Subject: Tethered underwater camera drone, 3,000 a year

Hello,

We make tethers, reels and shore relays, and sell complete inspection kits to harbour crews, fish farms and surveyors. We now need the vehicle itself: a battery-powered underwater camera drone for looking at hulls, nets and quay walls. We expect to take 3,000 a year.

It works in fresh and sea water down to 150 m (IP68 at that depth) and runs for four hours at an average draw of 24 W. We want 2 m/s ahead. It must turn on the spot, rise and sink, and hold its nose 60 degrees up or down to film under a hull. It needn't move sideways. We need a wide 4K picture and about 2,500 lm of light. With the power off it should rise slowly, with less than 50 g of lift, in either water.

One person carries and launches it, so please stay under 5 kg without the tether. It must fit, with its tether plug on, in our case, which is 450 x 400 x 200 mm inside. Crews lean on things: allow a 100 N push on whatever sticks out, and expect it to be set down on one corner. It also gets hauled up by the tether, with up to 500 N.

It has to take our existing plugs. The tether is 4.5 mm thick, with a six-pin M12 x 1 plug on top of the vehicle. Our relay puts 12 V at a few milliamps on its pair when switched on, and our charger gives 12.6 V, 3 A through the same plug. Accessories use an eight-pin M12 x 1 plug underneath.

Propellers must be changeable on a boat with simple tools. We are aiming at a factory cost of about €800. Processes and suppliers are up to you.

Regards

The designer's answer:

**What the depth, the day and the crew ask for**

At 150 m the sea presses with 1,025 x 9.81 x 150 = 1.51 MPa. Four hours at 24 W take 96 Wh. I estimate a drag area of 0.02 m², so 2 m/s costs 0.5 x 1,000 x 0.02 x 2² = 40 N. The other loads are 500 N on the tether, 100 N from a hand, and the vehicle's own 43 N when it lies on one corner.

**A small dry core in a flooded shell**

One sealed hull would be simplest to picture. But a hull 350 mm long and 134 mm wide has 0.043 m² of roof, and the sea would load it with 65 kN. So the shell floods, and the electronics stay dry in a core 120 mm wide and 94 mm high. Its housing is 120 mm long, and its roof carries about 20 kN.

A round tube would bear pressure better, but round the same boards it stands taller and adds drag. I keep the flat core and stiffen it with ribs and a 3 mm web between roof and floor. Without the web, a roof strip clamped at both sides and 4.1 mm thick would see 1.51 x 100² / (2 x 4.1²) = 450 MPa. The web halves the span and brings that to about 110 MPa, before the ribs help.

The cost aim settles the process. Milling the housing starts from a 3.7 kg block; at 3,000 a year a die casting in A380 pays, with only its faces, holes and threads machined. The two end caps are moulded in PPS-GF40 with 4.2 mm walls, 3.2 mm round the narrow snout. Twelve M3 screws hold each cap on a 2 mm O-ring, squeezed by 22 %.

**Six thrusters, because the nose must tilt**

Four angled horizontal thrusters and two vertical ones would give sideways motion, which nobody asked for, and, with the vertical ones side by side, no pitch. I use two stern thrusters for speed and turning, and four vertical ones for depth, pitch and roll. The vertical pairs stand 148 mm apart. With the centre of buoyancy 5 mm above the centre of mass, holding 60 degrees takes 4.4 x 9.81 x 0.005 x sin 60° = 0.19 N m, or 1.3 N from each pair. Each vertical thruster should give about 12 N, of which I estimate that the rings that keep fingers out take 2 N.

The ducts stand out on hollow arms and make the vehicle 347 mm wide, inside the 400 mm case.

**Motors that live in the water**

A dry motor needs a shaft seal against 1.5 MPa, six times over. Instead the potted outrunners run flooded, directly on their propellers, in water-lubricated plastic bushes. All six share one rotor cap, shaft, bush and hub cone, which also serves the cost.

A stern motor gives 0.017 N m/A x 12 A = 0.2 N m. I estimate that its propeller absorbs this at 4,200 rpm and 2 m/s, and gives 19 N. Two give 38 N against 40 N of drag. The motor's rated torque is 0.11 N m; as torque and drag both grow with the square of speed, steady cruising is nearer 2 x √(0.11 / 0.2) = 1.5 m/s.

Propellers are moulded in PA6-GF30, 69 mm across at the stern and 61.5 mm in the vertical ducts, in both hands so that reaction torques cancel. Each is held by two M3 screws. The moulded liners carry duct, struts and bearing tube in one; stator seat and bush bore are machined afterwards, because the magnets clear the stator by only 0.25 mm.

**Arms, skids and guards that get leaned on**

The shells are moulded in PC-ABS, 2.4 mm thick. A stern duct sits about 40 mm behind the root of its arm, so a load on it twists the arm. A separate cowl closes each stern arm into a tube, is screwed to posts in the hull, and clamps the thruster.

Each skid is a bent 7 mm aluminium rod. If one leg takes the whole 100 N, its tapped end sees 100 x 36 / 30 = 120 MPa; 6063-T6 yields at 170 MPa. Its M4 screw is pulled with about 100 x 36 / 3.5 = 1,030 N, a quarter of A4-70's yield. The PC guards on the vertical ducts have six spokes; 100 N on the dome bends each to 100 / 6 x 20 / 8 = 42 MPa at most; PC yields near 60 MPa. The orange cover is ASA for sunlight, and its fin is the handle.

**Camera and lamps**

A bought 4K camera with a 160-degree lens looks through a flat glass disc, 42 x 6 mm. The glass spans a 24 mm opening, so it sees 1.2 x 1.51 x (12 / 6)² = 7 MPa. A dome would keep the full angle, but costs more; the flat window narrows the view to about 95 degrees in water. The camera's 3 W leave through the aluminium port. Two lamps with 1,500 lm LEDs stand well out to the sides, ahead of the front ducts.

**Floating in two waters**

Seven pieces of moulded rigid foam fill the room round the core. By my estimate the vehicle then lifts 35 g in fresh water and 140 g in the sea. Stainless plates under the belly each weigh 23 g in water: one leaves 12 g in fresh water, five leave 25 g in the sea. The studs take eight.

**Power and wiring**

The 12.6 V charger fixes the pack at three cells in series. Two packs in parallel hold 10.8 x 9 = 97 Wh, one on each side of the web. Two driver boards, a power board and a control board stand on spacers in the caps; the compass sits in the snout, away from the heavy currents.

The relay's 12 V closes the main switch, and a diode blocks the charging line, so no pin of the open tether socket is live. Each motor's 4 mm lead runs along a strut and through its arm to its own sealed plug. The six current limits add up to 44 A, but the supply allows 30 A, so the control board shares it out.

**Putting it together and opening it again**

Thrusters, lamps and core are built on the bench, and the core is leak-tested through its relief valve. It is screwed into the lower shell, on top of the lower floats, and takes its anode from below; thrusters and lamps follow, then plugs, cowls and the upper shell with its cover. Guards snap on, and the plates trim the vehicle in a tank.

To change a vertical propeller, the crew prises off the guard and undoes two screws. A stern propeller comes out forwards, where about 40 mm of room calls for a short key.

**Check against the brief**

- Depth of 150 m: to be tested. I estimate housing and caps at up to 0.6 of their strength.
- Four hours at 24 W: missed in cold water and with aged packs. Two new packs give 97 / 24 = 4.0 h on paper, with no reserve for cold water or ageing. Both lamps at full power draw 25 W alone and shorten this. The packs must be larger, by what a discharge test in cold water and after ageing shows to be lost; that costs mass, foam and room in the core.
- 2 m/s: narrowly missed by estimate, and only for short runs. The stern motors must be larger, rated for at least 0.2 x 40 / 38 = 0.21 N m and finally sized once a tow has measured the drag. Driver limits must match, and so must the motors' plugs, which carry 12 A; that costs mass, foam and a longer shaft, which the vertical motors can't share.
- Turning, rising and sinking: met by the layout: the stern thrusters stand 262 mm apart, and the vertical ones give some 40 N against 0.5 N of lift. 60 degrees of pitch: met by calculation; each pair needs 1.3 N of about 20 N.
- Picture: 4K is met by the camera; whether the modem carries it up the whole tether, and clear corners, are to be tested. Whether 95 degrees is wide enough is for the buyer to say.
- 2,500 lm: to be tested. The LEDs give 3,000 lm before losses in reflector and glass; if these pass a sixth, brighter LEDs are needed.
- Lift under 50 g: to be tested in the trim tank; what the foam loses when squeezed at 150 m must be worked out, as one plate leaves 12 g. In fresh water only 35 g is to spare without plates, so larger packs and motors would sink the vehicle unless foam, and the shell's room for it, grow with them.
- Mass: 4.4 kg as drawn; whether the remaining 0.6 kg is enough for the changes named here is to be weighed. Case: met as drawn, 390 x 347 x 171 mm with the plug, which leaves the tether 29 mm to bend under the lid; to be measured again with the added foam and guards.
- 100 N push: to be tested. The skids' rods and the guards' spokes bear it by calculation; the shell under them, the fin, the tail plane, the lamp pods and the ducts' arms are not calculated. A stern duct would bend by nearly 5 x 100 / 43 = 12 mm, so its arm must be calculated, and stiffened if it fails.
- Set down on a corner: to be tested. I expect a stern duct to sag by nearly 5 mm. Its arm's creep under that load is still to be calculated.
- 500 N on the tether: to be tested. The pull goes into the metal housing; if the shell snags and the four core screws share the pull evenly, each takes 125 N, about 3 MPa of shear in the shell's floor.
- Tether, charger and accessory plugs: met, with six and eight pins on M12 x 1 threads; the pin layout is still to come from the buyer. Propeller change: met as drawn, with a blade and a 2 mm key; the stern guards must keep it so.
- €800: not costed; parts, tools and labour must be priced at 3,000 a year. The casting, the mouldings, the shared motor parts and the absence of shaft seals serve it.

**Blades within reach, and a casting the sea can eat**

The cast housing has stainless screws in it. With only its coating and thread sealant to protect it, a flaw in either could let the sea through to the lithium packs. So an anode sits on a fifth foot of the housing, metal on bare metal, of aluminium alloy because zinc crusts over in fresh water. It shows through the belly, and one screw changes it. I estimate 0.003 m² of bare steel at 0.15 A/m², or 0.45 mA; the anode's 1.7 g hold about 1.7 x 2.5 = 4.2 Ah, which lasts some 9,000 hours in the water. Whether it also protects the roof, through the narrow gaps round the foam, is to be tested.

Spokes alone would leave 17 mm between a guard's dome and its rim, and a finger fits through that. Two rings narrow the gaps to 4.7 mm. From below, a ring across the struts of each vertical liner leaves 7 mm, and the blades begin about 26 mm above its lower edge.

One more weak spot remains. The stern ducts have no guards at all, so the drives must be off during handling. Nobody's fingers should hang on that: both ends of both stern ducts need guards that keep a finger off the blades, and the forward ones must still come off for a propeller change. How those are held has to be worked out, and the thrust they cost adds to the stern motors' task.

The stern guards, the larger packs and stern motors and the foam to carry them aren't in the model that follows. The stern guards hold up its release; until motors and packs have grown, we can't promise 2 m/s or four hours in cold water.

design.py (build123d, millimetres) builds the pieces and their assembly, and ends with product, the parts list, where each made piece names the folder of its shop programs. Its other words: bodies: what moves as one, the first standing still; joins: how the copies of a body hold; joints: a tree, each at 0 in the pose drawn; cables: drawn only; order: each copy with the way it comes from, and how far; show: about six seconds of the product at work; yearly: how many are made in a year; spec: the ratings, loads, sizes and flows of such a product; drives: what moves each axis; balances: it walks, flies, swims or balances. Part 1 of 4:

FILE: design.py
"""Tethered underwater camera drone: a dry core in a flooded shell, with four vertical and two stern thrusters."""
import functools
import math

from build123d import *


UP = (Align.CENTER, Align.CENTER, Align.MIN)
DOWN = (Align.CENTER, Align.CENTER, Align.MAX)
SIDES = (1, -1)  # port, starboard
DRAFT = math.tan(math.radians(1))
LEAST_DRAFT = math.tan(math.radians(0.6))

# Hull
WALL = 2.4
STRAIGHT, HULL_R, BILGE_R = 108, 67, 38  # the round ends' centres lie at +-STRAIGHT
BELLY_Z, SEAM_Z, RIM_Z = 36, 90, 128
HULL_DRAFT = math.tan(math.radians(1.5))
LEDGE_Z, LEDGE_R = 124, 58
NOSE_X, NOSE_R, NOSE_ROOT_R, NOSE_BORE_R = 176, 30, 35, 27.5
TAIL_Z, TAIL_T, TAIL_BLEND = 117, 3, 4
TAIL = [(-80, 60), (-98, 69), (-116, 89), (-211, 89), (-190, 42), (-192, 0)]  # port half
TAIL_ROUNDS = (20, 18, 6, 25)

# Cover
COVER_R, COVER_Z, CROWN_Z, COVER_WALL = 63.5, LEDGE_Z + WALL, 139, 2.2
CROWN_FLAT, SHOULDER = 18, (50, 136)
FIN = [(134, -158, -28, 32), (138, -153, -31, 23), (142, -148, -33, 16.5), (148, -142, -34, 13), (155, -134, -34.5, 11.5), (162, -126.5, -35, 10), (164, -123.5, -36, 8)]  # z, aft, fore, width
BEAD, BEAD_TOP, BEAD_H, BEAD_EDGE = [(-40, 6.7), (-121.5, 5.8)], 165, 7, 3  # the fin's head, a grip for the fingers: x and radius of its ends
FIN_VENT, FIN_VENT_Z, CROWN_VENT, CROWN_VENT_Y = 2.5, 160.5, 2.5, 14  # the air leaves astern of the fin's head and under the socket ring
COVER_SCREWS = [(x, y * s) for x, y in ((150, 34), (30, 54), (-30, 54), (-150, 34)) for s in SIDES]
COVER_SLOT = 3.5  # the middle screws locate the cover; those at its ends stand in slots, which allow for unlike shrinkage

# Arms, ducts and lamp pods; rows are (place, from, to, half height)
FRONT_X, MIDDLE_X, DUCT_Y = 101, -47, 132
DUCT_R, DUCT_TOP, DUCT_FOOT = 41.5, (38.3, 109), (37, 62)  # ends: radius, z
CATCH_R, CATCH_Z, CATCH_LEAD = 35.5, 103, 0.8  # the collar that the guard snaps under
CATCH_KEY_D, CATCH_KEY_R = 3, 35.7  # two keys in the collar clock the guard
FRONT_ARM = [(62, 36, 122, 24), (67, 44, 116, 17.5), (72, 48, 112.5, 14.5), (78, 52, 111, 13.5), (86, 57, 110, 13), (96, 63, 110, 13), (110, 76, 112, 13)]
MIDDLE_ARM = [(62, -62, 14, 24), (67, -56, 6, 17.5), (72, -53.5, 1, 14.5), (78, -53, -3, 13.5), (86, -53, -8, 13), (96, -54, -13, 13), (110, -56, -23, 13)]
POD = [(122, 33, 18.6, 22), (138, 28, 18.4, 21), (154, 22.5, 17.6, 18.6), (169, 17, 16.5, 16.5)]  # x, half width, height above, below
POD_LIP_R = 13.6
STERN_Y, STERN_Z, STERN_FORE, STERN_AFT = 131, 60, -129, -202
STERN_R, STERN_END_R, STERN_LIP = 42.5, 39.8, 1.3
ROOT_Z, KNEE_Y, FOOT_Y = 70, 69, 90  # the stern arm's seam falls from the knee to the duct's axis
NOTCH = (-153, -95)  # the cowl closes this notch in the hull's side
STERN_ARM = [(40, -144, -97, 70, 9, 13), (50, -144, -96, 70, 9, 13), (60, -145, -97, 70, 9, 13), (69, -147, -103, 69, 9, 13), (76, -150, -112, 66, 9.5, 12.5),
             (83, -155, -123, 63, 10.5, 12), (90, -161, -132, 60.5, 11.5, 11.5), (97, -164, -135, 59, 12, 11), (104, -165, -136, 58, 12, 10)]  # y, aft, fore, z, above, below
ARM_SCREWS = [(60, 73), (104, 73), (101, 86), (-2, 68), (-45, 76.5), (-42, 88), (150, DUCT_Y - 16.5), (150, DUCT_Y + 16.5), (-84, 61.8)]  # a finger has room on each side of a locking ring; the last stands in the hull
COWL_SCREWS = [(-118, 73), (-131, 73), (-138, 83.5)]
ROOT_SCREWS, ROOT_SEAT, ROOT_PILOT, ROOT_LUG = [(-104, 59.5), (-126.5, 56.5), (-144.5, 47)], 82, 16, 5.1  # three lugs tie the cowl's root to posts in the hull; the last is how far they reach outward
FRAME_T, FRAME_Z, FRAME_KNEE, STRINGER_T, LIMBER_D = 1.8, 66, 30, 2.4, 3  # a frame joins the aft posts across the hull, and a stringer leads past the notch
STERN_MIDDLE = (STERN_AFT + STERN_FORE) / 2
DUCT_SCREWS, DUCT_SEAT, DUCT_PILOT, DUCT_RECESS = [(STERN_MIDDLE + s * 11, STERN_Y + 39.6) for s in SIDES], 6.5, 7, 4.5  # they shut the outboard seam from below
WELL_D, WELL_BOSS_D, WELL_FLOOR, BOSS_D, SPIGOT, SPIGOT_LEAD = 6.6, 9.4, 2.5, 6.2, 1, 0.5
CLOSE_PLAY, LOOSE_PLAY = 0.15, 0.45  # the first pair of the arms' spigots locates the shells; the others allow for unlike shrinkage
BIG_TAPPER, SMALL_TAPPER, PILOT_DEPTH = (2.9, 2.55, 3.2), (2.2, 1.95, 2.5), 8.5  # thread, pilot, clearance
DRAINS = [(x, 19 * s) for x in (-58, 0, 58) for s in SIDES]  # groups of three slots in the belly
SKID_D, SKID_X, SKID_BEND, SKID_SPLAY, SKID_SEAT = 7, 76, 20, 26, 0.6
SKID_PAD, SKID_PAD_D, SKID_WASHER = 4.4, 17, (9, 4.3, 0.8)  # a washer on each side spreads the leg's load
SKID_Y = HULL_R - (SEAM_Z - BELLY_Z - BILGE_R) * HULL_DRAFT - BILGE_R + (BILGE_R - SKID_SEAT) * math.sin(math.radians(SKID_SPLAY))
SKID_Z = BELLY_Z + BILGE_R - (BILGE_R - SKID_SEAT) * math.cos(math.radians(SKID_SPLAY))
SKID_LEG = (SKID_Z - SKID_D / 2) / math.cos(math.radians(SKID_SPLAY)) - SKID_WASHER[2]
WEIGHT, WEIGHT_CORNER, WEIGHT_SCREW_X, WEIGHT_SLOT, WEIGHT_TRAVEL = (140, 25, 1), 6, 30, 4, 24  # each plate weighs 23 g in water
WEIGHTS, WEIGHT_STUD = 5, 20  # five plates for the sea and one for fresh water; the studs take eight
INSERT, INSERT_TOP = (4, 4), 43.5  # the plates hang on inserts in the shell, and touch no aluminium
WEIGHT_SCREWS = [(s * WEIGHT_SCREW_X, 0) for s in SIDES]
SKID_HOLE_D, SKID_THREAD, SPRUE_HOLE_D, WASHER = 4.5, 10, 9, (7, 3.2, 0.5)
ACCESSORY_X, ACCESSORY_PAD = -131, 3.2

# Guard
GUARD_R, GUARD_RIM_R, GUARD_BORE_R, GUARD_H, GUARD_DOME_R, GUARD_DOME_H = 37.6, 34.2, 30.5, 6, 13.5, 18
SPOKES, SPOKE_T, GUARD_WALL = 6, 2.4, 2.2
FINGER_RINGS, FINGER_RING_T, LINER_RING_R = (19.1, 25), 1.6, 23.5  # they keep fingers off the blades: two in the guard, one across the vertical liner's struts
DOME_FOAM_Z = 0.5  # foam fills the dome down to here, so that it traps no air
TAB_W, TAB_T, TAB_PLAY, BARB, BARB_BACK, TAB_TURN = 8, 1, 0.1, 0.55, 0.5, 45
GUIDE_ARC, GUIDE_BORE_R, GUIDE_L, GUIDE_LEAD, GUIDE_PLAY = 56, 33.6, 10, (1, 3), 0.15  # stiff segments between the tabs lead the guard in and take side loads
PRY, PRY_TURN = (1.8, 6, 1.2), 17  # a notch for a blade beside each tab: deep, wide, high

# Thrusters: z = 0 is the top of the motor's base, and +X points at the lead
BASE_Z, BASE_X, LEAD_SWEEP = 70, -163, 20
HUB_R, BASE_FLOOR, SKIRT_WALL, STRUT_T = 15.5, 2.5, 2, 2.6
VERTICAL = dict(bore=31.4, outside=33.4, foot=-11, top=38.5, belt=SEAM_Z - BASE_Z, skirt=10, stack=12, pitch=50, chord=1)
STERN = dict(bore=35, outside=37, foot=-42, top=STERN_FORE - BASE_X, belt=-4, skirt=32, stack=16, pitch=66, chord=0.65)
EAR_R, EAR_T, EAR_ANGLES = 36.4, 2, (60, 180, 300)
COLLAR_R, COLLAR_T, KEY_W, RIB_CRUSH = 39.8, 2.4, 4, 0.04
LEAD_D, LEAD_HOLE_D, LEAD_ROOT, LEAD_RISE = 4, 4.2, (10.5, 2.2), 20  # 3 x 0.5 mm2; it leaves the stator's potting at this radius and height, and climbs at this angle
LEAD_SLOPE = math.tan(math.radians(LEAD_RISE))
TROUGH_W, TROUGH_WALL, EYE = 7, 1.3, (14.5, 17.5)  # the lead lies in a trough on one strut, and an eye holds it beside the rotor
TUBE_D, STATOR_SEAT_D, TUBE_SHOULDER_D, TUBE_TOP = 9, 8.94, 11, 26
BUSH_BORE, BUSH_D, BUSH_L, BUSH_FLANGE_D, BUSH_FLANGE_T = 4, 5.5, 6, 9.5, 0.75  # as pressed in; rotor and washer trap the flanges
STATOR_D, STACK_TOP, COIL_H, TEETH, MAGNETS = 22, 23, 2, 9, 12
RING_D, RING_BORE, MAGNET_BORE = 27, 25, 22.5
END_PLAY = 0.2
FLOOD_D, FLOOD_HOLES = 3, (7, 4, 45)  # holes through rotor cap and propeller let the air out and water through the motor: radius, count, first angle
HUB_VENTS = (5.6, 9.8)  # four more in the motor's base flood the hub and the lower bush
CAP_Z, CAP_TOP, CAP_SPIGOT = TUBE_TOP + BUSH_FLANGE_T + END_PLAY, 32, 1.8
SHAFT_D, SHAFT_SEAT_D, SHAFT_HEAD_D, SHAFT_TOP, SHAFT_STUD = 3.96, 4.08, 6, 34, 6  # the seat is knurled; the head takes the pull and centres the propeller
STUD_BLANK_R = 1.34  # M3 is rolled on it
SHAFT_SHOULDER = -BASE_FLOOR - BUSH_FLANGE_T - END_PLAY
ROTOR_CAP = [(RING_BORE / 2 - 0.32, CAP_Z), (RING_BORE / 2 - 0.02, CAP_Z + 0.3), (RING_BORE / 2 - 0.02, CAP_Z + CAP_SPIGOT), (RING_D / 2, CAP_Z + CAP_SPIGOT), (RING_D / 2, CAP_TOP - 0.3), (RING_D / 2 - 0.3, CAP_TOP)]
SHAFT = [(1.2, SHAFT_SHOULDER - SHAFT_STUD), (1.5, SHAFT_SHOULDER - SHAFT_STUD + 0.4), (1.5, SHAFT_SHOULDER - 0.5), (STUD_BLANK_R, SHAFT_SHOULDER - 0.5), (STUD_BLANK_R, SHAFT_SHOULDER), (SHAFT_D / 2, SHAFT_SHOULDER), (SHAFT_D / 2, CAP_Z + 0.5),
         (SHAFT_SEAT_D / 2, CAP_Z + 0.8), (SHAFT_SEAT_D / 2, CAP_TOP), (SHAFT_HEAD_D / 2, CAP_TOP), (SHAFT_HEAD_D / 2, SHAFT_TOP - 0.5), (SHAFT_HEAD_D / 2 - 0.5, SHAFT_TOP)]
PROP_FOOT, PROP_ROOF, PROP_SCREW_R, BLADE_Z, BLADES, TIP_GAP = 15, 3, 8, 25, 3, 0.9
BLADE = [(0, 8.5, 3), (1 / 3, 12, 2.4), (2 / 3, 13, 1.9), (1, 9, 1.4)]  # share of the span, half chord, thickness
BLADE_ROOT, BLADE_EDGE = 11.5, 0.9
CONE_H, CONE_WALL, CONE_SCREW_R = 12, 1.8, 11.2

# Pressure core: at 150 m the housing and its caps stay within 0.6 of their strength. Sections are set in from the flange's outline
CORE_Z, CORE_X, FLANGE_W, FLANGE_H, FLANGE_R = 87, 60, 120, 94, 28
SCREW_IN, BODY_IN, SEAL_IN, BORE_IN, FLUTE_IN, FLUTE_R = 3.2, 5.8, 7.5, 10, 6, 4
CAP_WALL = BORE_IN - BODY_IN
HOUSING_BORE_IN, WEB_X, WEB_T, WEB_ROOT = 9.6, 38, 3, 1.5  # the web props roof and floor against the water
HOUSING_FLANGE_T, CAP_FLANGE_T, RIB_T, RIB_IN, RIB_Y = 6.5, 4.4, 3.6, 1.5, 30
LOW_RIB_IN = 3.2  # the upper float bridges the roof's two outer ribs
CORD, GROOVE_W, GROOVE_DEPTH = 2, 2.7, 1.55
LUG, LUG_R, LUG_DEPTH = (40.5, 17), 3.3, 8
FOOT_X, FOOT_D, FOOT_DEPTH = 38, 8, 6.8
ANODE_AT, ANODE, ANODE_SEAT = (22, -RIB_Y), (12, 7), 2.5  # a fifth foot, left bare, carries the anode: place; diameter and height; metal under the screw's head
RUNNER_D, RUNNER_H = 8, 1.6  # a bead along the floor leaves 3 mm of metal over the feet's wet threads
AIR_WAY_X, AIR_WAY = 14, 4  # notches in the belly's ribs
TAP_ROOM = 1  # drilled below a blind M3 thread
PAD_Y, PAD_D, PAD_CORE_D, MIDDLE_PLUG_X, FRONT_PLUG_X = 55.5, 21, 9.4, -27, 82
PAD_PLAY, PAD_CORNER, PAD_DEPTH = 0.15, 2, 7  # the middle sockets' keyed holes are milled
REAR_L, FRONT_L, SNOUT_L, SNOUT, SNOUT_WALL = 60, 52, 102, (57, 64, 16), 3.2  # the snout's short spans need less wall
REAR_PLUGS, SENSOR_AT, VALVE_AT, LAMP_PLUG_Y = [(-25, 20), (0, 20), (25, 20)], (0, -14), (25, -14), 38.5
CREST_R, CREST_LEAD = FLUTE_R + CAP_WALL, 0.8  # the flutes' crests inside the caps
END_RIB_T, END_RIB_H, END_RIB_ARCH = 3.4, 8, 20
SOCKET_THREAD, SOCKET_FLATS, SOCKET_FLANGE_T, SOCKET_NOSE, SOCKET_TAIL, SOCKET_FLAT = 12, 19, 2.5, 9, 10, 5.3  # M12 x 1, with a flat that keys it in its hole
SOCKET_MOUTH, PLUG_L, PLUG_ENTRY, PLUG_CUP, BOOT_L = SOCKET_FLANGE_T + SOCKET_NOSE, 25, 5, (8, 9), 18
NUT_T, PLUG_EMBED = 3, 6
TETHER_THREAD, TETHER_BOSS_D, TETHER_FLATS, TETHER_FLANGE_T, TETHER_TOP = 16, 26, 24, 2.8, 171  # M16 x 1.5
TETHER_Z = CORE_Z + FLANGE_H / 2
TETHER_NOSE, TETHER_TAP, TETHER_WAY = 14, 13, 23
SOCKET_RING_D, SOCKET_RING_T, SOCKET_RING_EDGE, SOCKET_HUB_D, SOCKET_HUB_L, COVER_HOLE_D = 33, 2, 0.7, 18.6, 1.8, 19
SOCKET_SEAT_D, SOCKET_RELIEF = 24, 0.6  # outside its seat the ring stands clear of the cover's vents

# Camera port: z = 0 is the end of the snout
PORT_X = CORE_X + SNOUT_L
PORT_D, PORT_BORE, PORT_L, PORT_SCREW_R, PORT_SEAL_R, PORT_TAP = 50, 24, 17.7, 17.5, 22.4, 6.5  # M50 x 1
WINDOW_D, WINDOW_T, WINDOW_Z, CUSHION = 42, 6, 11.5, 0.5
WINDOW_SEAT = [(WINDOW_D / 2 + 0.35, PORT_L), (WINDOW_D / 2 + 0.05, PORT_L - 0.8)]
PORT_RELIEF = (5, 8, 0.8)  # from, to, depth
PORT_OUTSIDE = [(PORT_D / 2 - 0.3, 0), (PORT_D / 2, 0.3), (PORT_D / 2, PORT_RELIEF[0]), (PORT_D / 2 - PORT_RELIEF[2], PORT_RELIEF[0]), (PORT_D / 2 - PORT_RELIEF[2], PORT_RELIEF[1]), (PORT_D / 2, PORT_RELIEF[1]),
                (PORT_D / 2, PORT_L - 0.7), (PORT_D / 2 - 0.7, PORT_L)]
GLAND_Z, GLAND_W, GLAND_R = 13.6, 2, WINDOW_D / 2 + 1.15
BEZEL_D, BEZEL_SKIRT_D, BEZEL_Z, BEZEL_RIM_Z, BEZEL_TOP, BEZEL_EYE_D = 58, 54, 9, 14.6, 21, 35
BEZEL_LIP_Z, BEZEL_RELIEF = WINDOW_Z + WINDOW_T + CUSHION, 2.5
BEZEL_FLUTES, BEZEL_FLUTE_D, BEZEL_FLUTE_R = 60, 1.5, 29.2
CAMERA_HOLE, CAMERA_POST, CAMERA_PLATE, CAMERA_CASE = 13.5, 6, 34, (42, 21.5, 18)
THERMAL_PAD, THERMAL_PAD_FREE = 0.75, 1
SLEEVE_D, SLEEVE_L = 28, CAP_WALL + CAMERA_POST - THERMAL_PAD  # the port's sleeve leads the camera's 3 W to the water, at 2.5 K/W
PORT_SLEEVE = [(SLEEVE_D / 2 - 0.3, -SLEEVE_L), (SLEEVE_D / 2, 0.3 - SLEEVE_L), (SLEEVE_D / 2, 0)]
COMPASS, COMPASS_Y, COMPASS_HOLE = (28, 8.8, 2), -22, 11  # low in the snout, far from the heavy currents

# Lamps: z = 0 is the rear of the body
LAMP_X, LAMP_D, LAMP_THREAD, LAMP_L, LAMP_BORE, LAMP_SEAT = 138, 22, 24, 27, 16.2, 20  # M24 x 1
LAMP_GROOVE_D, LAMP_GROOVE_W, LAMP_WIRE_Z, LAMP_STEP_D, LAMP_STEP = 18, 2.4, 4, 19, 1.15
SADDLE_D = 20.4  # the saddles squeeze an O-ring in the groove by a fifth
LAMP_GLASS_D, LAMP_GLASS_T, LAMP_BEZEL_D, LAMP_BEZEL_Z, LAMP_TOP, LAMP_EYE_D = 22, 3, 27, 20, 31.5, 20
LAMP_GROOVE_Z = ARM_SCREWS[6][0] - LAMP_X
LAMP_OUTSIDE = [(LAMP_D / 2 - 0.5, 0), (LAMP_D / 2, 0.5), (LAMP_D / 2, LAMP_BEZEL_Z), (LAMP_THREAD / 2, LAMP_BEZEL_Z), (LAMP_THREAD / 2, LAMP_L - 3.6), (LAMP_THREAD / 2 - 0.6, LAMP_L - 3), (LAMP_GLASS_D / 2, LAMP_L - 3),
                (LAMP_GLASS_D / 2, LAMP_L - LAMP_STEP), (LAMP_STEP_D / 2, LAMP_L - LAMP_STEP), (LAMP_STEP_D / 2, LAMP_L)]
LAMP_LEAD_D, LAMP_WELL_D, LAMP_WELL_L, LAMP_EMBED = 3, 5, 19, 13  # the lead's jacket is cast into a well across the body
LAMP_WAY_X, LAMP_WAY_D, POTTING_TOP = -6, 3.3, 14  # its cores come up beside the LED
LAMP_RELIEF = (LAMP_L - 3.5, LAMP_L - 1.5)

# Battery and boards
PACK, PACK_Y, PACK_DROP = (94, 31, 40), 18, 13  # one pack on each side of the web; their middles lie PACK_DROP under the core's
PACK_PAD, PACK_PAD_FITTED, PACK_PLAY, PACK_SHIELD = (60, 36, 3), 2, 0.7, (88, 0.25, 38)  # the foil lies between pack and web
PACK_SWELL, PACK_CUSHION = 5, (62, 7, 7)  # the cells lie flat and swell upward, into a soft strip: room; width, height, length
CUP_WALL, CUP_DEPTH, CUP_SCREW_Y = 2, 10, 20
CUP_REACH, CUP = CORE_X - PACK[0] / 2 - PACK_PAD_FITTED, (2 * PACK_Y + PACK[1] + 2 * PACK_PLAY, PACK[2] + PACK_SWELL)
BULKHEAD_IN, BULKHEAD_T, BULKHEAD_PLAY, BULKHEAD_WINDOW, BULKHEAD_WINDOW_Y = 12.5, 3, 0.2, (30, 20, 6), 2  # the plate's rim pilots the cap and props its mouth
SIDE_WAY, TOP_WAYS, TOP_WAY_FLOOR, WAY_CORNER = (36.5, 20), [(0, 16), (28.5, 9), (-28.5, 9)], 27.5, 2  # cable ways: floor and width; places and widths
BOARD, BOARD_T, BOARD_HOLE = (72, 56, 5), 1.6, (31, 22)
SPACERS, SPACER_STUD = (8, 15), 6
MODEM, MODEM_HOLE = (42, 18), 17
CHANNEL_X, PHASE_Y, SUPPLY_PITCH, SUPPLY_HOLE = (-21, 0, 21), -3, 7.2, 3  # the three channels of a driver board; their sockets open toward its lower edge
DRIVER_PLUGS = dict(supply=(-10.5, 23), bus=(18, 23.3))
POWER_PLUGS = dict(port_pack=(3.3, 12), starboard_pack=(-3.3, 12), fore=(-16.5, 9.5), aft=(16.5, 9.5), tether=(-2, 22.5), bow=(17, 23), control=(0, -23), port_lamp=(20, -22), starboard_lamp=(-20, -22))
CONTROL_PLUGS = dict(fore=(-20, 22), aft=(20, 22), power=(0, 22), accessory=(9, -21), sensor=(-8, -21))
COMPASS_PLUG = (3, 0)

# Floats: without plates the vehicle floats level, with about 35 g of lift in fresh water and 140 g in the sea; with them its centre of buoyancy lies 5 mm above its centre of mass
FLOAT_DENSITY, FLOAT_PLAY = 0.24, 1  # rigid closed-cell polyurethane of 240 kg/m3, which bears 150 m of water; as moulded it holds 0.3 %
GLUE_LINE, GLUE_PAD, BEDDED = 0.5, 6, 0.04  # each float stands on pads, and a polyurethane adhesive fills the line between them
UPPER_PADS, LOWER_PADS, FLOAT_FIN_TOP = (-100, 0, 100), [(80, 18), (108, 18)], 155
FLOAT_FOOT = [(-200, 91), (-78, 91), (-77.5, 71), (-69, 71), (-68.5, 114), (-52.5, 114), (-52, 76.5), (-40, 76.5), (-39.5, 99), (5, 99), (5.5, 76.5), (52, 76.5), (52.5, 114), (68.5, 114), (69, 99),
              (101, 99), (101.5, 81), (134, 81), (134.5, 92), (152, 92), (152.5, 76.5), (200, 76.5)]  # the upper float hangs down between flanges, plugs and leads, and lifts off with the top
PLUG_BAYS = [(-136, -119, 0, 72, 119), *[(-200, -135, y, 12, 114) for y, _ in REAR_PLUGS], (111, 128, 0, 99, 99), (111, 138, 0, 99, 94)]  # from, to, middle, width, roof
FLANGE_WINDOW, DRIVER_WAY = (52.5, 68.5, 98), 7  # from, to, width; ways for a driver under the cover's screws
LOWER_FLOATS = {1: (69.5, 75), -1: (69.5, 89)}  # bow and stern: where it starts, its top
POCKETS = {1: [(120, s * 50, 0, 20, 32, 67) for s in SIDES],  # x, y, angle, length, width, floor: for a finger under the lamps' rings
           -1: [(-120, 6 - VALVE_AT[0], 0, 20, 34, 60), (-150, 0, 0, 24, 9, 72), *[(-142, s * 38, s * 45, 38, 11, 72) for s in SIDES], *[(-88, s * y, 0, 80, 34, floor) for y, floor in ((62, 52), (69, 30)) for s in SIDES]]}  # for valve, leads and stringers
SKID_ROOM, SOCKET_ROOM, SKID_ROOF, ROOT_ROOM = (40, 24, 11), (30, 24, 2), 59, (53, 117, 34)  # length, width, corner; height; from this radius outward, at this angle, so wide
SIDE_FLOAT = (5.5, 52.5, 37, 75)  # in the bilges, between the housing's rib and flanges; its belly stays bare, to shed heat


def outline(points, plane=Plane.XZ):
    """A closed polygon as a face; on XZ it is a (radius, z) profile to revolve."""
    return plane * Face(Wire.make_polygon([(u, v, 0) for u, v in points]))


def polar(radius, degrees):
    return radius * math.cos(math.radians(degrees)), radius * math.sin(math.radians(degrees))


def oval(plane, half_width, half_height, fullness=2.5):
    """A superellipse on a plane: 2 is an ellipse, more is fuller."""
    points = [[math.copysign(abs(c) ** (2 / fullness), c) * h for c, h in zip(polar(1, 90 + 22.5 * k), (half_width, half_height))] for k in range(16)]
    return plane * Face(Wire([Edge.make_spline([(round(u, 6), round(v, 6), 0) for u, v in points], periodic=True, parameters=list(range(17)))]))


def across(x, y=0, z=0):
    """The plane that faces forward at a point: its x is the product's y, its y is up."""
    return Plane((x, y, z), x_dir=(0, 1, 0), z_dir=(1, 0, 0))


def round_ended(section):
    """A (radius, z) section carried round the hull's plan."""
    with BuildPart() as form:
        for turn in (0, 180):
            side = section.moved(Rot(0, 0, turn) * Pos(-STRAIGHT))
            extrude(side, amount=2 * STRAIGHT, dir=(*polar(1, turn), 0))
            revolve(side, Axis((*polar(-STRAIGHT, turn), 0), (0, 0, 1)), 180)
    return form.part


def hull_form(half, inset):
    """The hull above (half = 1) or below (-1) the seam, inset from its skin."""
    far = RIM_Z - inset * (RIM_Z - LEDGE_Z) / WALL if half > 0 else BELLY_Z + inset
    near = SEAM_Z - 2 * half
    with BuildSketch(Plane.YZ) as section:
        add(outline([(0, near), (HULL_R - inset + 2 * HULL_DRAFT, near), (HULL_R - inset - abs(far - SEAM_Z) * HULL_DRAFT, far), (0, far)][::half], Plane.XY))
        corner = section.vertices().group_by(Axis.Y)[0 if half < 0 else -1].sort_by(Axis.X)[-1]
        if half < 0 or not inset:
            fillet(corner, BILGE_R - inset if half < 0 else 1.2)
    return round_ended(section.sketch.face())


def slant(values, places, k):
    """How much further than a wall's thickness a row is set in where the skin slopes."""
    a, b = max(k - 1, 0), min(k + 1, len(places) - 1)
    return math.hypot(1, (values[b] - values[a]) / (places[b] - places[a]))


def arm_form(rows, half, inset):
    """Rows are (y, aft, fore, z of the widest line, z of the crown or keel)."""
    ys, afts, fores, _, crowns = zip(*rows)
    sections = []
    for k, (y, aft, fore, z, crown) in enumerate(rows):
        aft, fore = aft + inset * slant(afts, ys, k), fore - inset * slant(fores, ys, k)
        sections.append(oval(Plane(((aft + fore) / 2, y, z), x_dir=(1, 0, 0), z_dir=(0, half, 0)), (fore - aft) / 2, abs(crown - z) - inset * slant(crowns, ys, k)))
    return Solid.make_loft([s.outer_wire() for s in sections])


def barrel_form(x, half, inset):
    radius, z = DUCT_TOP if half > 0 else DUCT_FOOT
    high = abs(z - SEAM_Z)
    reach = high - inset * ((z - CATCH_Z) / WALL if half > 0 else 1)
    spots = [(DUCT_R - inset - h * DRAFT - (DUCT_R - radius - high * DRAFT) * (h / high) ** 2, SEAM_Z + half * h) for h in (-2, reach / 2, reach)]
    with BuildPart() as form:
        with BuildSketch(Plane((x, DUCT_Y, 0), x_dir=(0, 1, 0), z_dir=(1, 0, 0))):
            with BuildLine():
                ThreePointArc(*spots)
                Polyline(spots[2], (0, spots[2][1]), (0, spots[0][1]), spots[0])
            make_face()
        revolve(axis=Axis((x, DUCT_Y, 0), (0, 0, 1)))
    return form.part


def pod_form(half, inset):
    rows = [(x - inset * (k == len(POD) - 1), w, above if half > 0 else below) for k, (x, w, above, below) in enumerate(POD)]
    return Solid.make_loft([oval(Plane((x, DUCT_Y, SEAM_Z), x_dir=(0, -half, 0), z_dir=(1, 0, 0)), w - inset, h - inset, 2).outer_wire() for x, w, h in rows])


def lying(spots, y, z, half, lip=0):
    """A barrel along X through three (x, radius) spots, whose ends may be chamfered; its seam lies in the half that is cut away."""
    with BuildPart() as form:
        with BuildSketch(Plane((0, y, z), x_dir=(1, 0, 0), z_dir=(0, half, 0))) as section:
            with BuildLine():
                ThreePointArc(*spots)
                Polyline(spots[2], (spots[2][0], 0), (spots[0][0], 0), spots[0])
            make_face()
            if lip:
                chamfer(section.vertices().group_by(Axis.Y)[-1], lip)
        revolve(axis=Axis((0, y, z), (1, 0, 0)))
    return form.part


@functools.cache
def stern_form(half, inset):
    """The port stern arm with its duct; when inset, the duct is open at both ends."""
    arm = arm_form([(y, aft, fore, z, z + (above if half > 0 else -below)) for y, aft, fore, z, above, below in STERN_ARM], half, inset)
    ends = STERN_END_R - inset * 1.25
    past = 0.5 * bool(inset)
    duct = lying([(STERN_AFT - past, ends), (STERN_MIDDLE, STERN_R - inset), (STERN_FORE + past, ends)], STERN_Y, STERN_Z, half, 0 if inset else STERN_LIP)
    return arm + duct


@functools.cache
def shell_form(half, inset):
    """Hull, nose, arms, ducts and pods as one body: the skin, or with an inset the room inside."""
    limbs = []
    for x, rows in ((FRONT_X, FRONT_ARM), (MIDDLE_X, MIDDLE_ARM)):
        limbs.append(arm_form([(y, aft, fore, SEAM_Z, SEAM_Z + h) for y, aft, fore, h in rows], half, inset) + barrel_form(x, half, inset))
    limbs[0] += pod_form(half, inset)
    if half < 0:
        limbs.append(stern_form(half, inset))
    with BuildPart() as form:
        add(hull_form(half, inset))
        add(lying([(NOSE_X - 20, NOSE_ROOT_R - inset), (NOSE_X - 8, NOSE_R + 1 - inset), (NOSE_X - inset, NOSE_R - inset)], 0, SEAM_Z, half))
        for limb in limbs:
            add([limb, limb.mirror(Plane.XZ)])
    return form.part


def seam_z(y):
    return ROOT_Z - (ROOT_Z - STERN_Z) * min(max((abs(y) - KNEE_Y) / (FOOT_Y - KNEE_Y), 0), 1)


def under_stern_seam(lift=0, reach=300):
    line = [(y, seam_z(y) + lift) for y in (-reach, -FOOT_Y, -KNEE_Y, KNEE_Y, FOOT_Y, reach)]
    return Solid.extrude(outline([*line, (reach, -reach), (-reach, -reach)], across(0)), (-reach, 0, 0))


def notch_form(inset, draft):
    """The port notch, from under its floor to above the seam."""
    spots = [(x + s * (inset - (z - ROOT_Z) * draft), z) for x, s, zs in zip(NOTCH, SIDES, ((SEAM_Z + 2, ROOT_Z - 2), (ROOT_Z - 2, SEAM_Z + 2))) for z in zs]
    return Solid.extrude(outline(spots, Plane.XZ.offset(-30)), (0, KNEE_Y - 30, 0))


def under_seam(lift=0, reach=280):
    """All that lies below the seam, which steps down at the stern arms."""
    with BuildPart() as step:
        add(notch_form(0, DRAFT))
        with Locations((NOTCH[1] + 1, KNEE_Y - 1, 0)):
            Box(200, 220, SEAM_Z + 2, align=(Align.MAX, Align.MIN, Align.MIN))
        add(under_stern_seam(lift), mode=Mode.SUBTRACT)
    with BuildPart() as form:
        with Locations((0, 0, SEAM_Z + lift)):
            Box(2 * reach, 2 * reach, reach, align=DOWN)
        add(pair(step.part), mode=Mode.SUBTRACT)
    return form.part


def hull_plan(radius, z):
    with BuildSketch(Plane.XY.offset(z)) as plan:
        SlotCenterToCenter(2 * STRAIGHT, 2 * radius)
    return plan.sketch.face()


def tail_form():
    """The tail plane, its blend into the hull, and the wall below it, which is drafted the other way."""
    with BuildSketch(Plane.XY.offset(TAIL_Z)) as plan:
        add(outline([*TAIL, *[(x, -y) for x, y in TAIL[-2::-1]]], Plane.XY))
        for (x, y), radius in zip(TAIL[1:], TAIL_ROUNDS):
            fillet([v for v in plan.vertices() if abs(v.X - x) + abs(abs(v.Y) - y) < 0.01], radius)
    top, root = TAIL_Z + TAIL_T, HULL_R - (TAIL_Z + TAIL_T - SEAM_Z) * HULL_DRAFT
    with BuildSketch(Plane.YZ) as blend:
        with BuildLine():
            RadiusArc((root - 0.3, top + TAIL_BLEND), (root + TAIL_BLEND, top - 0.1), -1.4 * TAIL_BLEND)
            Polyline((root + TAIL_BLEND, top - 0.1), (0, top - 0.1), (0, top + TAIL_BLEND), (root - 0.3, top + TAIL_BLEND))
        make_face()
    with BuildPart() as skirt:
        add(round_ended(outline([(0, SEAM_Z - 1), (HULL_R + 0.1, SEAM_Z - 1), (HULL_R + 0.5, TAIL_Z + 1), (0, TAIL_Z + 1)], Plane.YZ)))
        split(bisect_by=Plane.YZ.offset(TAIL[0][0] - 2), keep=Keep.BOTTOM)
    with BuildPart() as tail:
        add(round_ended(blend.sketch.face()))
        extrude(plan.sketch, amount=20, both=True, mode=Mode.INTERSECT)
        extrude(plan.sketch, amount=TAIL_T, dir=(0, 0, 1))
        add(skirt.part)
    return tail.part


def cover_form(inset, fin=True):
    foot = COVER_Z - bool(inset)
    with BuildSketch(Plane.YZ) as section:
        with BuildLine():
            crown = TangentArc((CROWN_FLAT, CROWN_Z - inset), (SHOULDER[0] - 0.15 * inset, SHOULDER[1] - inset), tangent=(1, 0))
            TangentArc(crown @ 1, (COVER_R - inset, COVER_Z + 1), tangent=crown % 1)
            Polyline((COVER_R - inset, COVER_Z + 1), (COVER_R - inset, foot), (0, foot), (0, CROWN_Z - inset), crown @ 0)
        make_face()
    if not fin:
        return round_ended(section.sketch.face())
    with BuildPart() as form:
        add(round_ended(section.sketch.face()))
        for z, aft, fore, width in FIN[:-1] if inset else FIN:
            with BuildSketch(Plane.XY.offset(z - 0.5 * inset * (z < CROWN_Z + 5) + (COVER_WALL - inset) * (inset > 0 and z == FIN[-2][0]))):
                with Locations(((aft + fore + 0.5 * inset) / 2, 0)):
                    RectangleRounded(fore - aft - 2.5 * inset, width - 2 * inset, 0.35 * (width - 2 * inset))
        loft()
    return form.part


def corners(u, v):
    return [(u * a, v * b) for a in SIDES for b in SIDES]


def both_sides(points):
    return [(x, y * s) for x, y in points for s in SIDES]


def pin(d, start, end, draft=0.0):
    """A round post along Z, d across at start, that grows by draft toward end."""
    far = d / 2 + abs(end - start) * draft
    plane = Plane((0, 0, start), x_dir=(1, 0, 0), z_dir=(0, 0, 1 if end > start else -1))
    return Solid.make_cone(d / 2, far, abs(end - start), plane) if draft else Solid.make_cylinder(d / 2, abs(end - start), plane)


def pilot(tapper, start, end):
    """The cored hole for a thread-forming screw, with its mouth at start."""
    return pin(tapper[1], start, end, -DRAFT * 0.75)


def keyed_hole(start, end):
    """A socket's hole, with the flat toward +X; it widens toward end."""
    with BuildPart() as hole:
        with BuildSketch(Plane.XY.offset(start)):
            Circle(SOCKET_THREAD / 2 + 0.1)
            split(bisect_by=Plane.YZ.offset(SOCKET_FLAT + 0.1), keep=Keep.BOTTOM)
        extrude(amount=end - start, taper=-0.6)
    return hole.part


def turned(points):
    """A (radius, z) profile turned about Z."""
    return Solid.revolve(outline(points), 360, Axis.Z)


def rib(length, thick, start, end, draft=-LEAST_DRAFT):
    """A blade along X, of that thickness at z = start."""
    ends = [(thick / 2, start), (thick / 2 + abs(end - start) * draft, end)]
    return Solid.extrude(outline([*ends, *[(-u, z) for u, z in ends[::-1]]], across(-length / 2)), (length, 0, 0))


def duct_seat(x, side):
    """Where a vertical thruster stands: its lead points along its arm."""
    sweep = LEAD_SWEEP if x == MIDDLE_X else -LEAD_SWEEP
    return Location((x, side * DUCT_Y, BASE_Z), (0, 0, side * (sweep - 90)))


def stern_seat(side):
    return Plane((BASE_X, side * STERN_Y, STERN_Z), x_dir=(0, -side, 0), z_dir=(1, 0, 0)).location


def skid_seat(x, side):
    return Location((x, side * SKID_Y, SKID_Z), (side * SKID_SPLAY, 0, 0))


def cowl_seat_z(y):
    return round(seam_z(abs(y) + WELL_BOSS_D / 2) - 0.5, 1)


DUCTS = [duct_seat(x, side) for x in (FRONT_X, MIDDLE_X) for side in SIDES]
EARS = [seat * Pos(*polar(EAR_R, a), SEAM_Z - BASE_Z) for seat in DUCTS for a in EAR_ANGLES]
WELLS = [(x, y, SEAM_Z) for x, y in both_sides(ARM_SCREWS)] + [(x, y, cowl_seat_z(y)) for x, y in both_sides(COWL_SCREWS)]


def spigot(z):
    """The end of a post, which enters the lower boss."""
    return turned([(0, z - SPIGOT), (BOSS_D / 2 - SPIGOT_LEAD, z - SPIGOT), (BOSS_D / 2 - 0.02, z - SPIGOT + SPIGOT_LEAD), (BOSS_D / 2, z), (0, z)])


def spigot_play(x, y):
    return CLOSE_PLAY if (x, abs(y)) in [ARM_SCREWS[0], *COWL_SCREWS] else LOOSE_PLAY


def screw_post(z, top):
    """A post in the cowl."""
    return spigot(z) + pin(BOSS_D, z, top, LEAST_DRAFT) - pilot(BIG_TAPPER, z - SPIGOT, z + PILOT_DEPTH)


def outward(x, y):
    """A place near the hull's side, whose +X points at it."""
    return Location((x, y), math.degrees(math.atan2(y, math.copysign(max(abs(x) - STRAIGHT, 0), x))))


def root_block(d, reach, start, end, taper):
    """Round toward the hull's middle, and square toward its side."""
    with BuildPart() as block:
        with BuildSketch(Plane.XY.offset(start)):
            Circle(d / 2)
            Rectangle(reach, d, align=(Align.MIN, Align.CENTER))
        extrude(amount=end - start, taper=taper)
    return block.part


def root_lug():
    """A floor with a rim all round, on the cowl's wall; a post's spigot enters it from below."""
    floor = ROOT_SEAT + SPIGOT + WELL_FLOOR
    with BuildPart() as lug:
        add(root_block(WELL_BOSS_D, ROOT_LUG + 1, ROOT_SEAT, SEAM_Z - 0.5, 0.6))
        add(root_block(WELL_D - 0.4, ROOT_LUG - 0.4, floor, SEAM_Z, -0.6), mode=Mode.SUBTRACT)
        add([pin(BOSS_D + 2 * CLOSE_PLAY, ROOT_SEAT, ROOT_SEAT + SPIGOT), pin(BIG_TAPPER[2], ROOT_SEAT, floor)], mode=Mode.SUBTRACT)
    return lug.part


def under_lug(grown=0.0):
    return root_block(WELL_BOSS_D + 2 * grown, ROOT_LUG + grown, ROOT_SEAT + grown, ROOT_Z - 2, -0.6)


def web(start, end, thick, top):
    """A rib of the lower shell from one place to another."""
    (x, y), (u, v) = start, end
    return Location(((x + u) / 2, (y + v) / 2), math.degrees(math.atan2(v - y, u - x))) * rib(math.dist(start, end), thick, top, BELLY_Z, LEAST_DRAFT)


def root_framing():
    """The posts and their ribs. With the cowl screwed on, the arm is a closed tube that is fast to the hull at crown and keel."""
    (x, y), top, foot = ROOT_SCREWS[-1], ROOT_SEAT - 1, BELLY_Z - 1
    stringer = [ARM_SCREWS[-1], *ROOT_SCREWS[:2]]
    with BuildPart() as framing:
        add(web((x, 0), (x, y), FRAME_T, top))
        extrude(outline([(0, foot), (y, foot), (y, top), (y - BOSS_D, top), (FRAME_KNEE, FRAME_Z), (0, FRAME_Z)], across(x)), amount=5, both=True, mode=Mode.INTERSECT)
        add([web(start, end, STRINGER_T, top) for start, end in zip(stringer, stringer[1:])])
        for place in ROOT_SCREWS:
            add(Pos(*place, ROOT_SEAT) * Rot(180, 0, 0) * (spigot(0) + pin(BOSS_D, 0, ROOT_SEAT - BELLY_Z, LEAST_DRAFT)))
            add(Pos(*place) * pilot(BIG_TAPPER, ROOT_SEAT + SPIGOT, ROOT_SEAT - ROOT_PILOT), mode=Mode.SUBTRACT)
        add([outward(*place) * Pos(BOSS_D - 1) * rib(BOSS_D, STRINGER_T, ROOT_Z - 1, BELLY_Z, LEAST_DRAFT) for place in ROOT_SCREWS[::2]])
        mirror(about=Plane.XZ)
        add(hull_form(-1, WALL / 2), mode=Mode.INTERSECT)
    return framing.part


def duct_bosses(half, d):
    """The port duct's screw bosses, which fill the gap round the liner."""
    with BuildPart() as bosses:
        with Locations(DUCT_SCREWS):
            add(pin(d, STERN_Z - half, STERN_Z + 25 * half, LEAST_DRAFT))
        add(stern_seat(1) * pin(2 * STERN["outside"] + 0.2, STERN["foot"], STERN["top"]), mode=Mode.SUBTRACT)
    return bosses.part


def duct_recess(grown=0.0):
    """A screw head's recess in the lower duct, open outboard; its seat is at z = 0."""
    with BuildPart() as recess:
        with BuildSketch(Plane.XY.offset(grown)):
            with Locations((0, 5)):
                SlotCenterToCenter(10, DUCT_RECESS + 2 * grown, rotation=90)
        extrude(amount=-20, taper=-0.6)
    return recess.part


def lamp_saddle(half):
    """The port pod's cross rib, which enters the groove of the lamp."""
    place = Pos(LAMP_X + LAMP_GROOVE_Z, DUCT_Y, SEAM_Z)
    return place * Rot(0, 0, 90) * rib(34, LAMP_GROOVE_W - 0.4, -half, 25 * half, LEAST_DRAFT) - place * Rot(0, 90, 0) * pin(SADDLE_D, -5, 5)


def liner_seat(half):
    """Two ribs and a key in the port stern duct, round the liner's collar; the duct's screws draw the ribs tight on the liner."""
    start, stop = STERN["belt"] - 0.1, STERN["belt"] + COLLAR_T + 0.1
    inner = STERN["outside"] - RIB_CRUSH
    with BuildPart() as seat:
        add([turned([(inner, z - 0.6), (STERN_R, z - 1.5), (STERN_R, z + 1.5), (inner, z + 0.6)]) for z in (start - 0.9, stop + 0.9)])
        with Locations((22, 0, 0)):
            Box(200, 200, 200, align=(Align.MAX, Align.CENTER, Align.CENTER), mode=Mode.INTERSECT)
        with Locations((0, -half * (inner + 2.2), (start + stop) / 2)):
            Box(KEY_W - 0.3, 4, COLLAR_T + 1)
    return stern_seat(1) * seat.part


def front_openings():
    ports = [across(NOSE_X).location * pin(2 * NOSE_BORE_R, -12, 5).moved(Pos(0, SEAM_Z))]
    return ports + [across(POD[-1][0], s * DUCT_Y, SEAM_Z).location * pin(2 * POD_LIP_R, -6, 5) for s in SIDES]


def pair(shape):
    return [shape, shape.mirror(Plane.XZ)]

# ---------------------------------------------------------------- shells

@functools.cache
def lower_shell_moulding():
    floor = BELLY_Z + WALL
    with BuildPart() as room:
        add(shell_form(-1, WALL))
        add([Pos(x, y) * pin(WELL_BOSS_D, z, BELLY_Z - 10, LEAST_DRAFT) for x, y, z in WELLS], mode=Mode.SUBTRACT)
        add([ear * (pin(5, 0, -28, LEAST_DRAFT) - pilot(SMALL_TAPPER, 0, -PILOT_DEPTH)) for ear in EARS], mode=Mode.SUBTRACT)
        add(pair(lamp_saddle(-1)) + pair(liner_seat(-1)) + pair(duct_bosses(-1, DUCT_RECESS + 2.4)), mode=Mode.SUBTRACT)
        add([Pos(x, y) * pin(11, CORE_Z - FLANGE_H / 2, floor - 1, 0.3) for x, y in HOUSING_FEET], mode=Mode.SUBTRACT)
        add([Pos(x, y) * pin(2 * INSERT[0], INSERT_TOP, floor - 1, DRAFT) for x, y in WEIGHT_SCREWS], mode=Mode.SUBTRACT)
        add([skid_seat(s * SKID_X, side) * pin(SKID_PAD_D, SKID_PAD, 0.5, 0.6) for s in SIDES for side in SIDES], mode=Mode.SUBTRACT)
        add(Pos(ACCESSORY_X, 0) * pin(SOCKET_FLATS + 2, BELLY_Z + ACCESSORY_PAD, floor - 1, 0.3), mode=Mode.SUBTRACT)
    with BuildPart() as shell:
        add(shell_form(-1, 0))
        add(under_seam(), mode=Mode.INTERSECT)
        add(room.part, mode=Mode.SUBTRACT)
        add(root_framing())
        add(front_openings(), mode=Mode.SUBTRACT)
        add([seat * pin(2 * VERTICAL["outside"], DUCT_FOOT[1] - BASE_Z - 1, DUCT_FOOT[1] - BASE_Z + WALL + 0.5) for seat in DUCTS], mode=Mode.SUBTRACT)
        add([Pos(x, y, z) * pin(WELL_D, -SPIGOT - WELL_FLOOR, -60, LEAST_DRAFT) for x, y, z in WELLS], mode=Mode.SUBTRACT)
        for d, start, end in ((BIG_TAPPER[0], 1, -5), (BOSS_D, -SPIGOT, 0.2)):
            add([Pos(x, y, z) * pin(d + 2 * spigot_play(x, y), start, end) for x, y, z in WELLS], mode=Mode.SUBTRACT)
        for x, y in DUCT_SCREWS:
            add(pair(Pos(x, y, STERN_Z - DUCT_SEAT) * (duct_recess() + pin(SMALL_TAPPER[2], -0.5, DUCT_SEAT + 1, LEAST_DRAFT))), mode=Mode.SUBTRACT)
        with Locations([(x, y, BELLY_Z + 1.5) for x, y in HOUSING_FEET]):
            Cylinder(3.3, 3, align=DOWN, mode=Mode.SUBTRACT)
        with Locations((*ANODE_AT, BELLY_Z)):
            Cylinder(ANODE[0] / 2 + 0.5, 10, mode=Mode.SUBTRACT)
        with Locations([(x, y, BELLY_Z) for x, y in HOUSING_FEET + WEIGHT_SCREWS]):
            Cylinder(1.7, 10, mode=Mode.SUBTRACT)
        with Locations(WEIGHT_SCREWS):
            add(pin(INSERT[0], INSERT_TOP, INSERT_TOP - INSERT[1] - 0.5, -LEAST_DRAFT), mode=Mode.SUBTRACT)
        add(Pos(ACCESSORY_X, 0) * keyed_hole(BELLY_Z - 1, BELLY_Z + ACCESSORY_PAD + 1), mode=Mode.SUBTRACT)
        with BuildSketch(Plane.XY.offset(BELLY_Z)):
            with Locations(DRAINS), GridLocations(6, 0, 3, 1):
                SlotOverall(10, 2.6, rotation=90)
            with Locations((ROOT_SCREWS[-1][0] - LIMBER_D - 0.5, 0)):
                Circle(LIMBER_D / 2)
        extrude(amount=6, both=True, mode=Mode.SUBTRACT)
        add([skid_seat(s * SKID_X, side) * pin(SKID_WASHER[0] + 0.3, 0, -2, 0.6) for s in SIDES for side in SIDES], mode=Mode.SUBTRACT)
    return shell.part


def make_lower_shell():
    with BuildPart() as shell:
        add(lower_shell_moulding())
        with Locations([skid_seat(s * SKID_X, side) for s in SIDES for side in SIDES]):
            Cylinder(SKID_HOLE_D / 2, 10, mode=Mode.SUBTRACT)
        with Locations((0, 0, BELLY_Z)):
            Cylinder(SPRUE_HOLE_D / 2, 10, mode=Mode.SUBTRACT)  # the sprue is drilled out
    return shell.part


def collar_bore():
    """A vertical duct's mouth, with its lead-in and the guard's keys."""
    lead = DUCT_TOP[1] - CATCH_LEAD
    mouth = CATCH_R + (lead - CATCH_Z) * LEAST_DRAFT
    with BuildPart() as bore:
        add(turned([(0, CATCH_Z - 0.1), (CATCH_R, CATCH_Z - 0.1), (mouth, lead), (mouth + 2 * CATCH_LEAD, lead + 2 * CATCH_LEAD), (0, lead + 2 * CATCH_LEAD)]))
        with GridLocations(2 * CATCH_KEY_R, 0, 2, 1):
            add(pin(CATCH_KEY_D, CATCH_Z - 1, lead - 0.2, -DRAFT), mode=Mode.SUBTRACT)
    return bore.part


def make_upper_shell():
    posts = both_sides(ARM_SCREWS)
    with BuildPart() as room:
        add(shell_form(1, WALL))
        add([Pos(x, y) * pin(BOSS_D, SEAM_Z, RIM_Z if abs(y) < HULL_R else SEAM_Z + 22, LEAST_DRAFT) for x, y in posts], mode=Mode.SUBTRACT)
        add(pair(lamp_saddle(1)), mode=Mode.SUBTRACT)
        add(pair(Pos(FRONT_X, DUCT_Y) * pin(2 * (CATCH_R + 1.8), CATCH_Z, DUCT_TOP[1], DRAFT)), mode=Mode.SUBTRACT)  # the collar runs on across the pod
    with BuildPart() as shell:
        add(shell_form(1, 0))
        add(tail_form())
        split(bisect_by=Plane.XY.offset(SEAM_Z))
        add(room.part, mode=Mode.SUBTRACT)
        with Locations(posts):
            add(spigot(SEAM_Z))
            add(pilot(BIG_TAPPER, SEAM_Z - SPIGOT, SEAM_Z + PILOT_DEPTH), mode=Mode.SUBTRACT)
        add(front_openings(), mode=Mode.SUBTRACT)
        add([Pos(*tuple(seat.position)[:2]) * collar_bore() for seat in DUCTS], mode=Mode.SUBTRACT)
        extrude(hull_plan(LEDGE_R, LEDGE_Z - 0.5), amount=10, mode=Mode.SUBTRACT)
        extrude(hull_plan(COVER_R + 0.2, COVER_Z), amount=10, mode=Mode.SUBTRACT)
        add([Pos(x, y) * pin(3, SEAM_Z + 19, RIM_Z, LEAST_DRAFT) for x, y in posts if abs(y) < HULL_R], mode=Mode.SUBTRACT)
        with BuildSketch(Plane.XY.offset(LEDGE_Z)):
            for x, y in COVER_SCREWS:
                with Locations(outward(x, y)):
                    with Locations((1.5, 0)):
                        RectangleRounded(11, 10, 3.5)
                    Circle(SMALL_TAPPER[2] / 2, mode=Mode.SUBTRACT)
            with Locations([(x, y) for x, y in COVER_SCREWS if abs(x) > STRAIGHT]):
                SlotOverall(COVER_SLOT, SMALL_TAPPER[2], mode=Mode.SUBTRACT)
        extrude(amount=WALL)
    return shell.part


@functools.cache
def make_port_cowl():
    seats = [(x, y, cowl_seat_z(y)) for x, y in COWL_SCREWS]
    with BuildPart() as room:
        add(stern_form(1, WALL))
        add([Pos(x, y) * screw_post(z, SEAM_Z + 15) for x, y, z in seats], mode=Mode.SUBTRACT)
        add([liner_seat(1), duct_bosses(1, 5)], mode=Mode.SUBTRACT)
    with BuildPart() as cowl:
        add(round_ended(outline([(0, ROOT_Z - 1), (HULL_R - 0.1, ROOT_Z - 1), (HULL_R - 0.4, SEAM_Z), (0, SEAM_Z)], Plane.YZ)))
        add(notch_form(0.1, -LEAST_DRAFT), mode=Mode.INTERSECT)
        add(stern_form(1, 0))
        add(round_ended(outline([(0, BELLY_Z), (HULL_R - WALL - 0.7, BELLY_Z), (HULL_R - WALL, SEAM_Z + 1), (0, SEAM_Z + 1)], Plane.YZ)), mode=Mode.SUBTRACT)
        add(under_stern_seam(), mode=Mode.SUBTRACT)
        add(room.part, mode=Mode.SUBTRACT)
        add([Pos(x, y) * screw_post(z, seam_z(y - BOSS_D / 2) + 0.5) for x, y, z in seats])
        with Locations(DUCT_SCREWS):
            add(pilot(SMALL_TAPPER, STERN_Z, STERN_Z + DUCT_PILOT), mode=Mode.SUBTRACT)
        with Locations([outward(x, y) for x, y in ROOT_SCREWS]):
            add(root_lug())
            add(under_lug(), mode=Mode.SUBTRACT)
    return cowl.part


def make_starboard_cowl():
    with BuildPart() as cowl:
        add(make_port_cowl())
        mirror(about=Plane.XZ, mode=Mode.REPLACE)
    return cowl.part


def fin_bead():
    (fore, fore_r), (aft, aft_r) = BEAD
    lean = math.degrees(math.asin((fore_r - aft_r) / (fore - aft)))
    (u, v), (p, q) = polar(fore_r, 90 + lean), polar(aft_r, 90 + lean)
    with BuildPart() as bead:
        with BuildSketch(Plane.XY.offset(BEAD_TOP)):
            with BuildLine():
                ThreePointArc((fore + u, -v), (fore + fore_r, 0), (fore + u, v))
                ThreePointArc((aft + p, q), (aft - aft_r, 0), (aft + p, -q))
                for s in SIDES:
                    Line((fore + u, s * v), (aft + p, s * q))
            make_face()
        extrude(amount=BEAD_H, dir=(0, 0, -1))
        fillet(bead.edges().filter_by(Axis.Z, reverse=True), BEAD_EDGE)
    return bead.part


def cover_moulding():
    with BuildPart() as room:
        add(cover_form(COVER_WALL))
        add([Pos(x, y) * (pin(5, COVER_Z, CROWN_Z, DRAFT) - pilot(SMALL_TAPPER, COVER_Z, COVER_Z + PILOT_DEPTH)) for x, y in COVER_SCREWS], mode=Mode.SUBTRACT)
    with BuildPart() as cover:
        add(cover_form(0))
        add(fin_bead())
        add(room.part, mode=Mode.SUBTRACT)
        with Locations((0, 0, CROWN_Z)):
            Cylinder(COVER_HOLE_D / 2, 10, mode=Mode.SUBTRACT)
            with GridLocations(0, 2 * CROWN_VENT_Y, 1, 2):
                Cylinder(CROWN_VENT / 2, 10, mode=Mode.SUBTRACT)
    return cover.part


def make_top_cover():
    with BuildPart() as cover:
        add(cover_moulding())
        with Locations(across(FIN[-2][1], 0, FIN_VENT_Z)):
            Cylinder(FIN_VENT / 2, 12, mode=Mode.SUBTRACT)
    return cover.part


def dome(radius, height, foot=0.0):
    """A drafted post with a round end."""
    with BuildPart() as form:
        with BuildSketch(Plane.XZ):
            with BuildLine():
                straight = max(height - radius, 0.5)
                side = Line((radius + (straight - foot) * DRAFT, foot), (radius, straight))
                Spline(side @ 1, (0.7 * radius, straight + 0.71 * (height - straight)), (0.12 * radius, height), tangents=(side % 1, (-1, 0.1)))
                Polyline((0.12 * radius, height), (0, height), (0, foot), side @ 0)
            make_face()
        revolve(axis=Axis.Z)
    return form.part


def pry_notch(grown=0.0):
    with BuildPart() as notch:
        with BuildSketch(Plane.XY.offset(PRY[2] + grown)):
            with Locations((GUARD_R, 0)):
                Rectangle(2 * (PRY[0] + grown), PRY[1] + 2 * grown)
        extrude(amount=-PRY[2] - 1, taper=-3)
    return notch.part


def guard_guide():
    """A segment of the spigot about +X, with a tapered tip and a flared slot for the collar's key."""
    face, straight = CATCH_R - GUIDE_PLAY, GUIDE_LEAD[1] - GUIDE_L
    tip, slot, end = face - GUIDE_L * LEAST_DRAFT - GUIDE_LEAD[0], CATCH_KEY_D / 2 + GUIDE_PLAY, face * math.sin(math.radians(GUIDE_ARC / 2))
    with BuildPart() as guide:
        add(turned([(GUIDE_BORE_R, 0.5), (face, 0.5), (face + straight * LEAST_DRAFT, straight), (tip, -GUIDE_L), (GUIDE_BORE_R + GUIDE_L * LEAST_DRAFT, -GUIDE_L)]))
        with BuildSketch(across(0)) as wings:
            add(outline([(slot, 1), (slot - straight * DRAFT, straight), (slot + GUIDE_LEAD[1] / 2, -GUIDE_L - 1), (end - 1, -GUIDE_L - 1), (end, 1)], Plane.XY))
            mirror(about=Plane.YZ)
        extrude(wings.sketch, amount=GUARD_R, dir=(1, 0, 0), mode=Mode.INTERSECT)
    return guide.part


def make_guard():
    """z = 0 lies on the duct's rim; the four tabs stand on the axes. Their backs slope at 48 degrees: each lets go when prised with about 30 N."""
    drop, face = DUCT_TOP[1] - CATCH_Z, CATCH_R - TAB_PLAY
    with BuildPart() as guard:
        with BuildSketch(Plane.XZ) as ring:
            add(outline([(GUARD_BORE_R, 0), (GUARD_R, 0), (GUARD_R - 0.8, GUARD_H), (GUARD_RIM_R, GUARD_H), (GUARD_RIM_R - 0.4, GUARD_WALL + 0.8), (GUARD_BORE_R + 0.3, GUARD_WALL - 0.4)], Plane.XY))
            fillet(ring.vertices().group_by(Axis.Y)[-1], 1)
        revolve(axis=Axis.Z)
        add(dome(GUARD_DOME_R, GUARD_DOME_H))
        with BuildSketch(across(GUARD_DOME_R - 1.5)) as blade:
            add(outline([(-SPOKE_T / 2, 0), (SPOKE_T / 2, 0), (SPOKE_T / 2 - 0.3, GUARD_H - 1), (0.3 - SPOKE_T / 2, GUARD_H - 1)], Plane.XY))
            fillet(blade.vertices().group_by(Axis.Y)[-1], 0.7)
        spoke = extrude(blade.sketch, amount=GUARD_RIM_R - GUARD_DOME_R + 2, mode=Mode.PRIVATE)
        with PolarLocations(0, SPOKES, start_angle=TAB_TURN):
            add(spoke)
        half, high = FINGER_RING_T / 2, GUARD_H - 2
        add([turned([(r - half, 0), (r + half, 0), (r + half - 0.2, high), (r - half + 0.2, high)]) for r in FINGER_RINGS])
        add(dome(GUARD_DOME_R - GUARD_WALL, GUARD_DOME_H - GUARD_WALL, -1), mode=Mode.SUBTRACT)
        hook = outline([(face - TAB_T - 0.15, 0.5), (face, 0.5), (face, -drop), (face + BARB, -drop - BARB_BACK), (face + BARB, -drop - BARB_BACK - 0.4), (face - 0.2, -drop - 2.4), (face - TAB_T, -drop - 2.4)])
        arc = math.degrees(TAB_W / face)
        with PolarLocations(0, 4, start_angle=-arc / 2):
            add(Solid.revolve(hook, arc, Axis.Z))
        with PolarLocations(0, 4, start_angle=TAB_TURN):
            add(guard_guide())
        with PolarLocations(0, 4, start_angle=PRY_TURN):
            add(pry_notch(), mode=Mode.SUBTRACT)
    return guard.part


def make_dome_foam():
    with BuildPart() as foam:
        add(dome(GUARD_DOME_R - GUARD_WALL - BEDDED / 2, GUARD_DOME_H - GUARD_WALL - BEDDED / 2, -1))
        split(bisect_by=Plane.XY.offset(DOME_FOAM_Z))
    return foam.part


def make_skid():
    with BuildPart() as skid:
        with BuildLine() as path:
            FilletPolyline((SKID_X, 0, 0), (SKID_X, 0, -SKID_LEG), (-SKID_X, 0, -SKID_LEG), (-SKID_X, 0, 0), radius=SKID_BEND)
        with BuildSketch(Plane((SKID_X, 0, 0))):
            Circle(SKID_D / 2)
        sweep(path=path.line)
        with Locations([(s * SKID_X, 0, 0) for s in SIDES]):
            add(tapped(4, SKID_THREAD, 0.7), mode=Mode.SUBTRACT)
    return skid.part
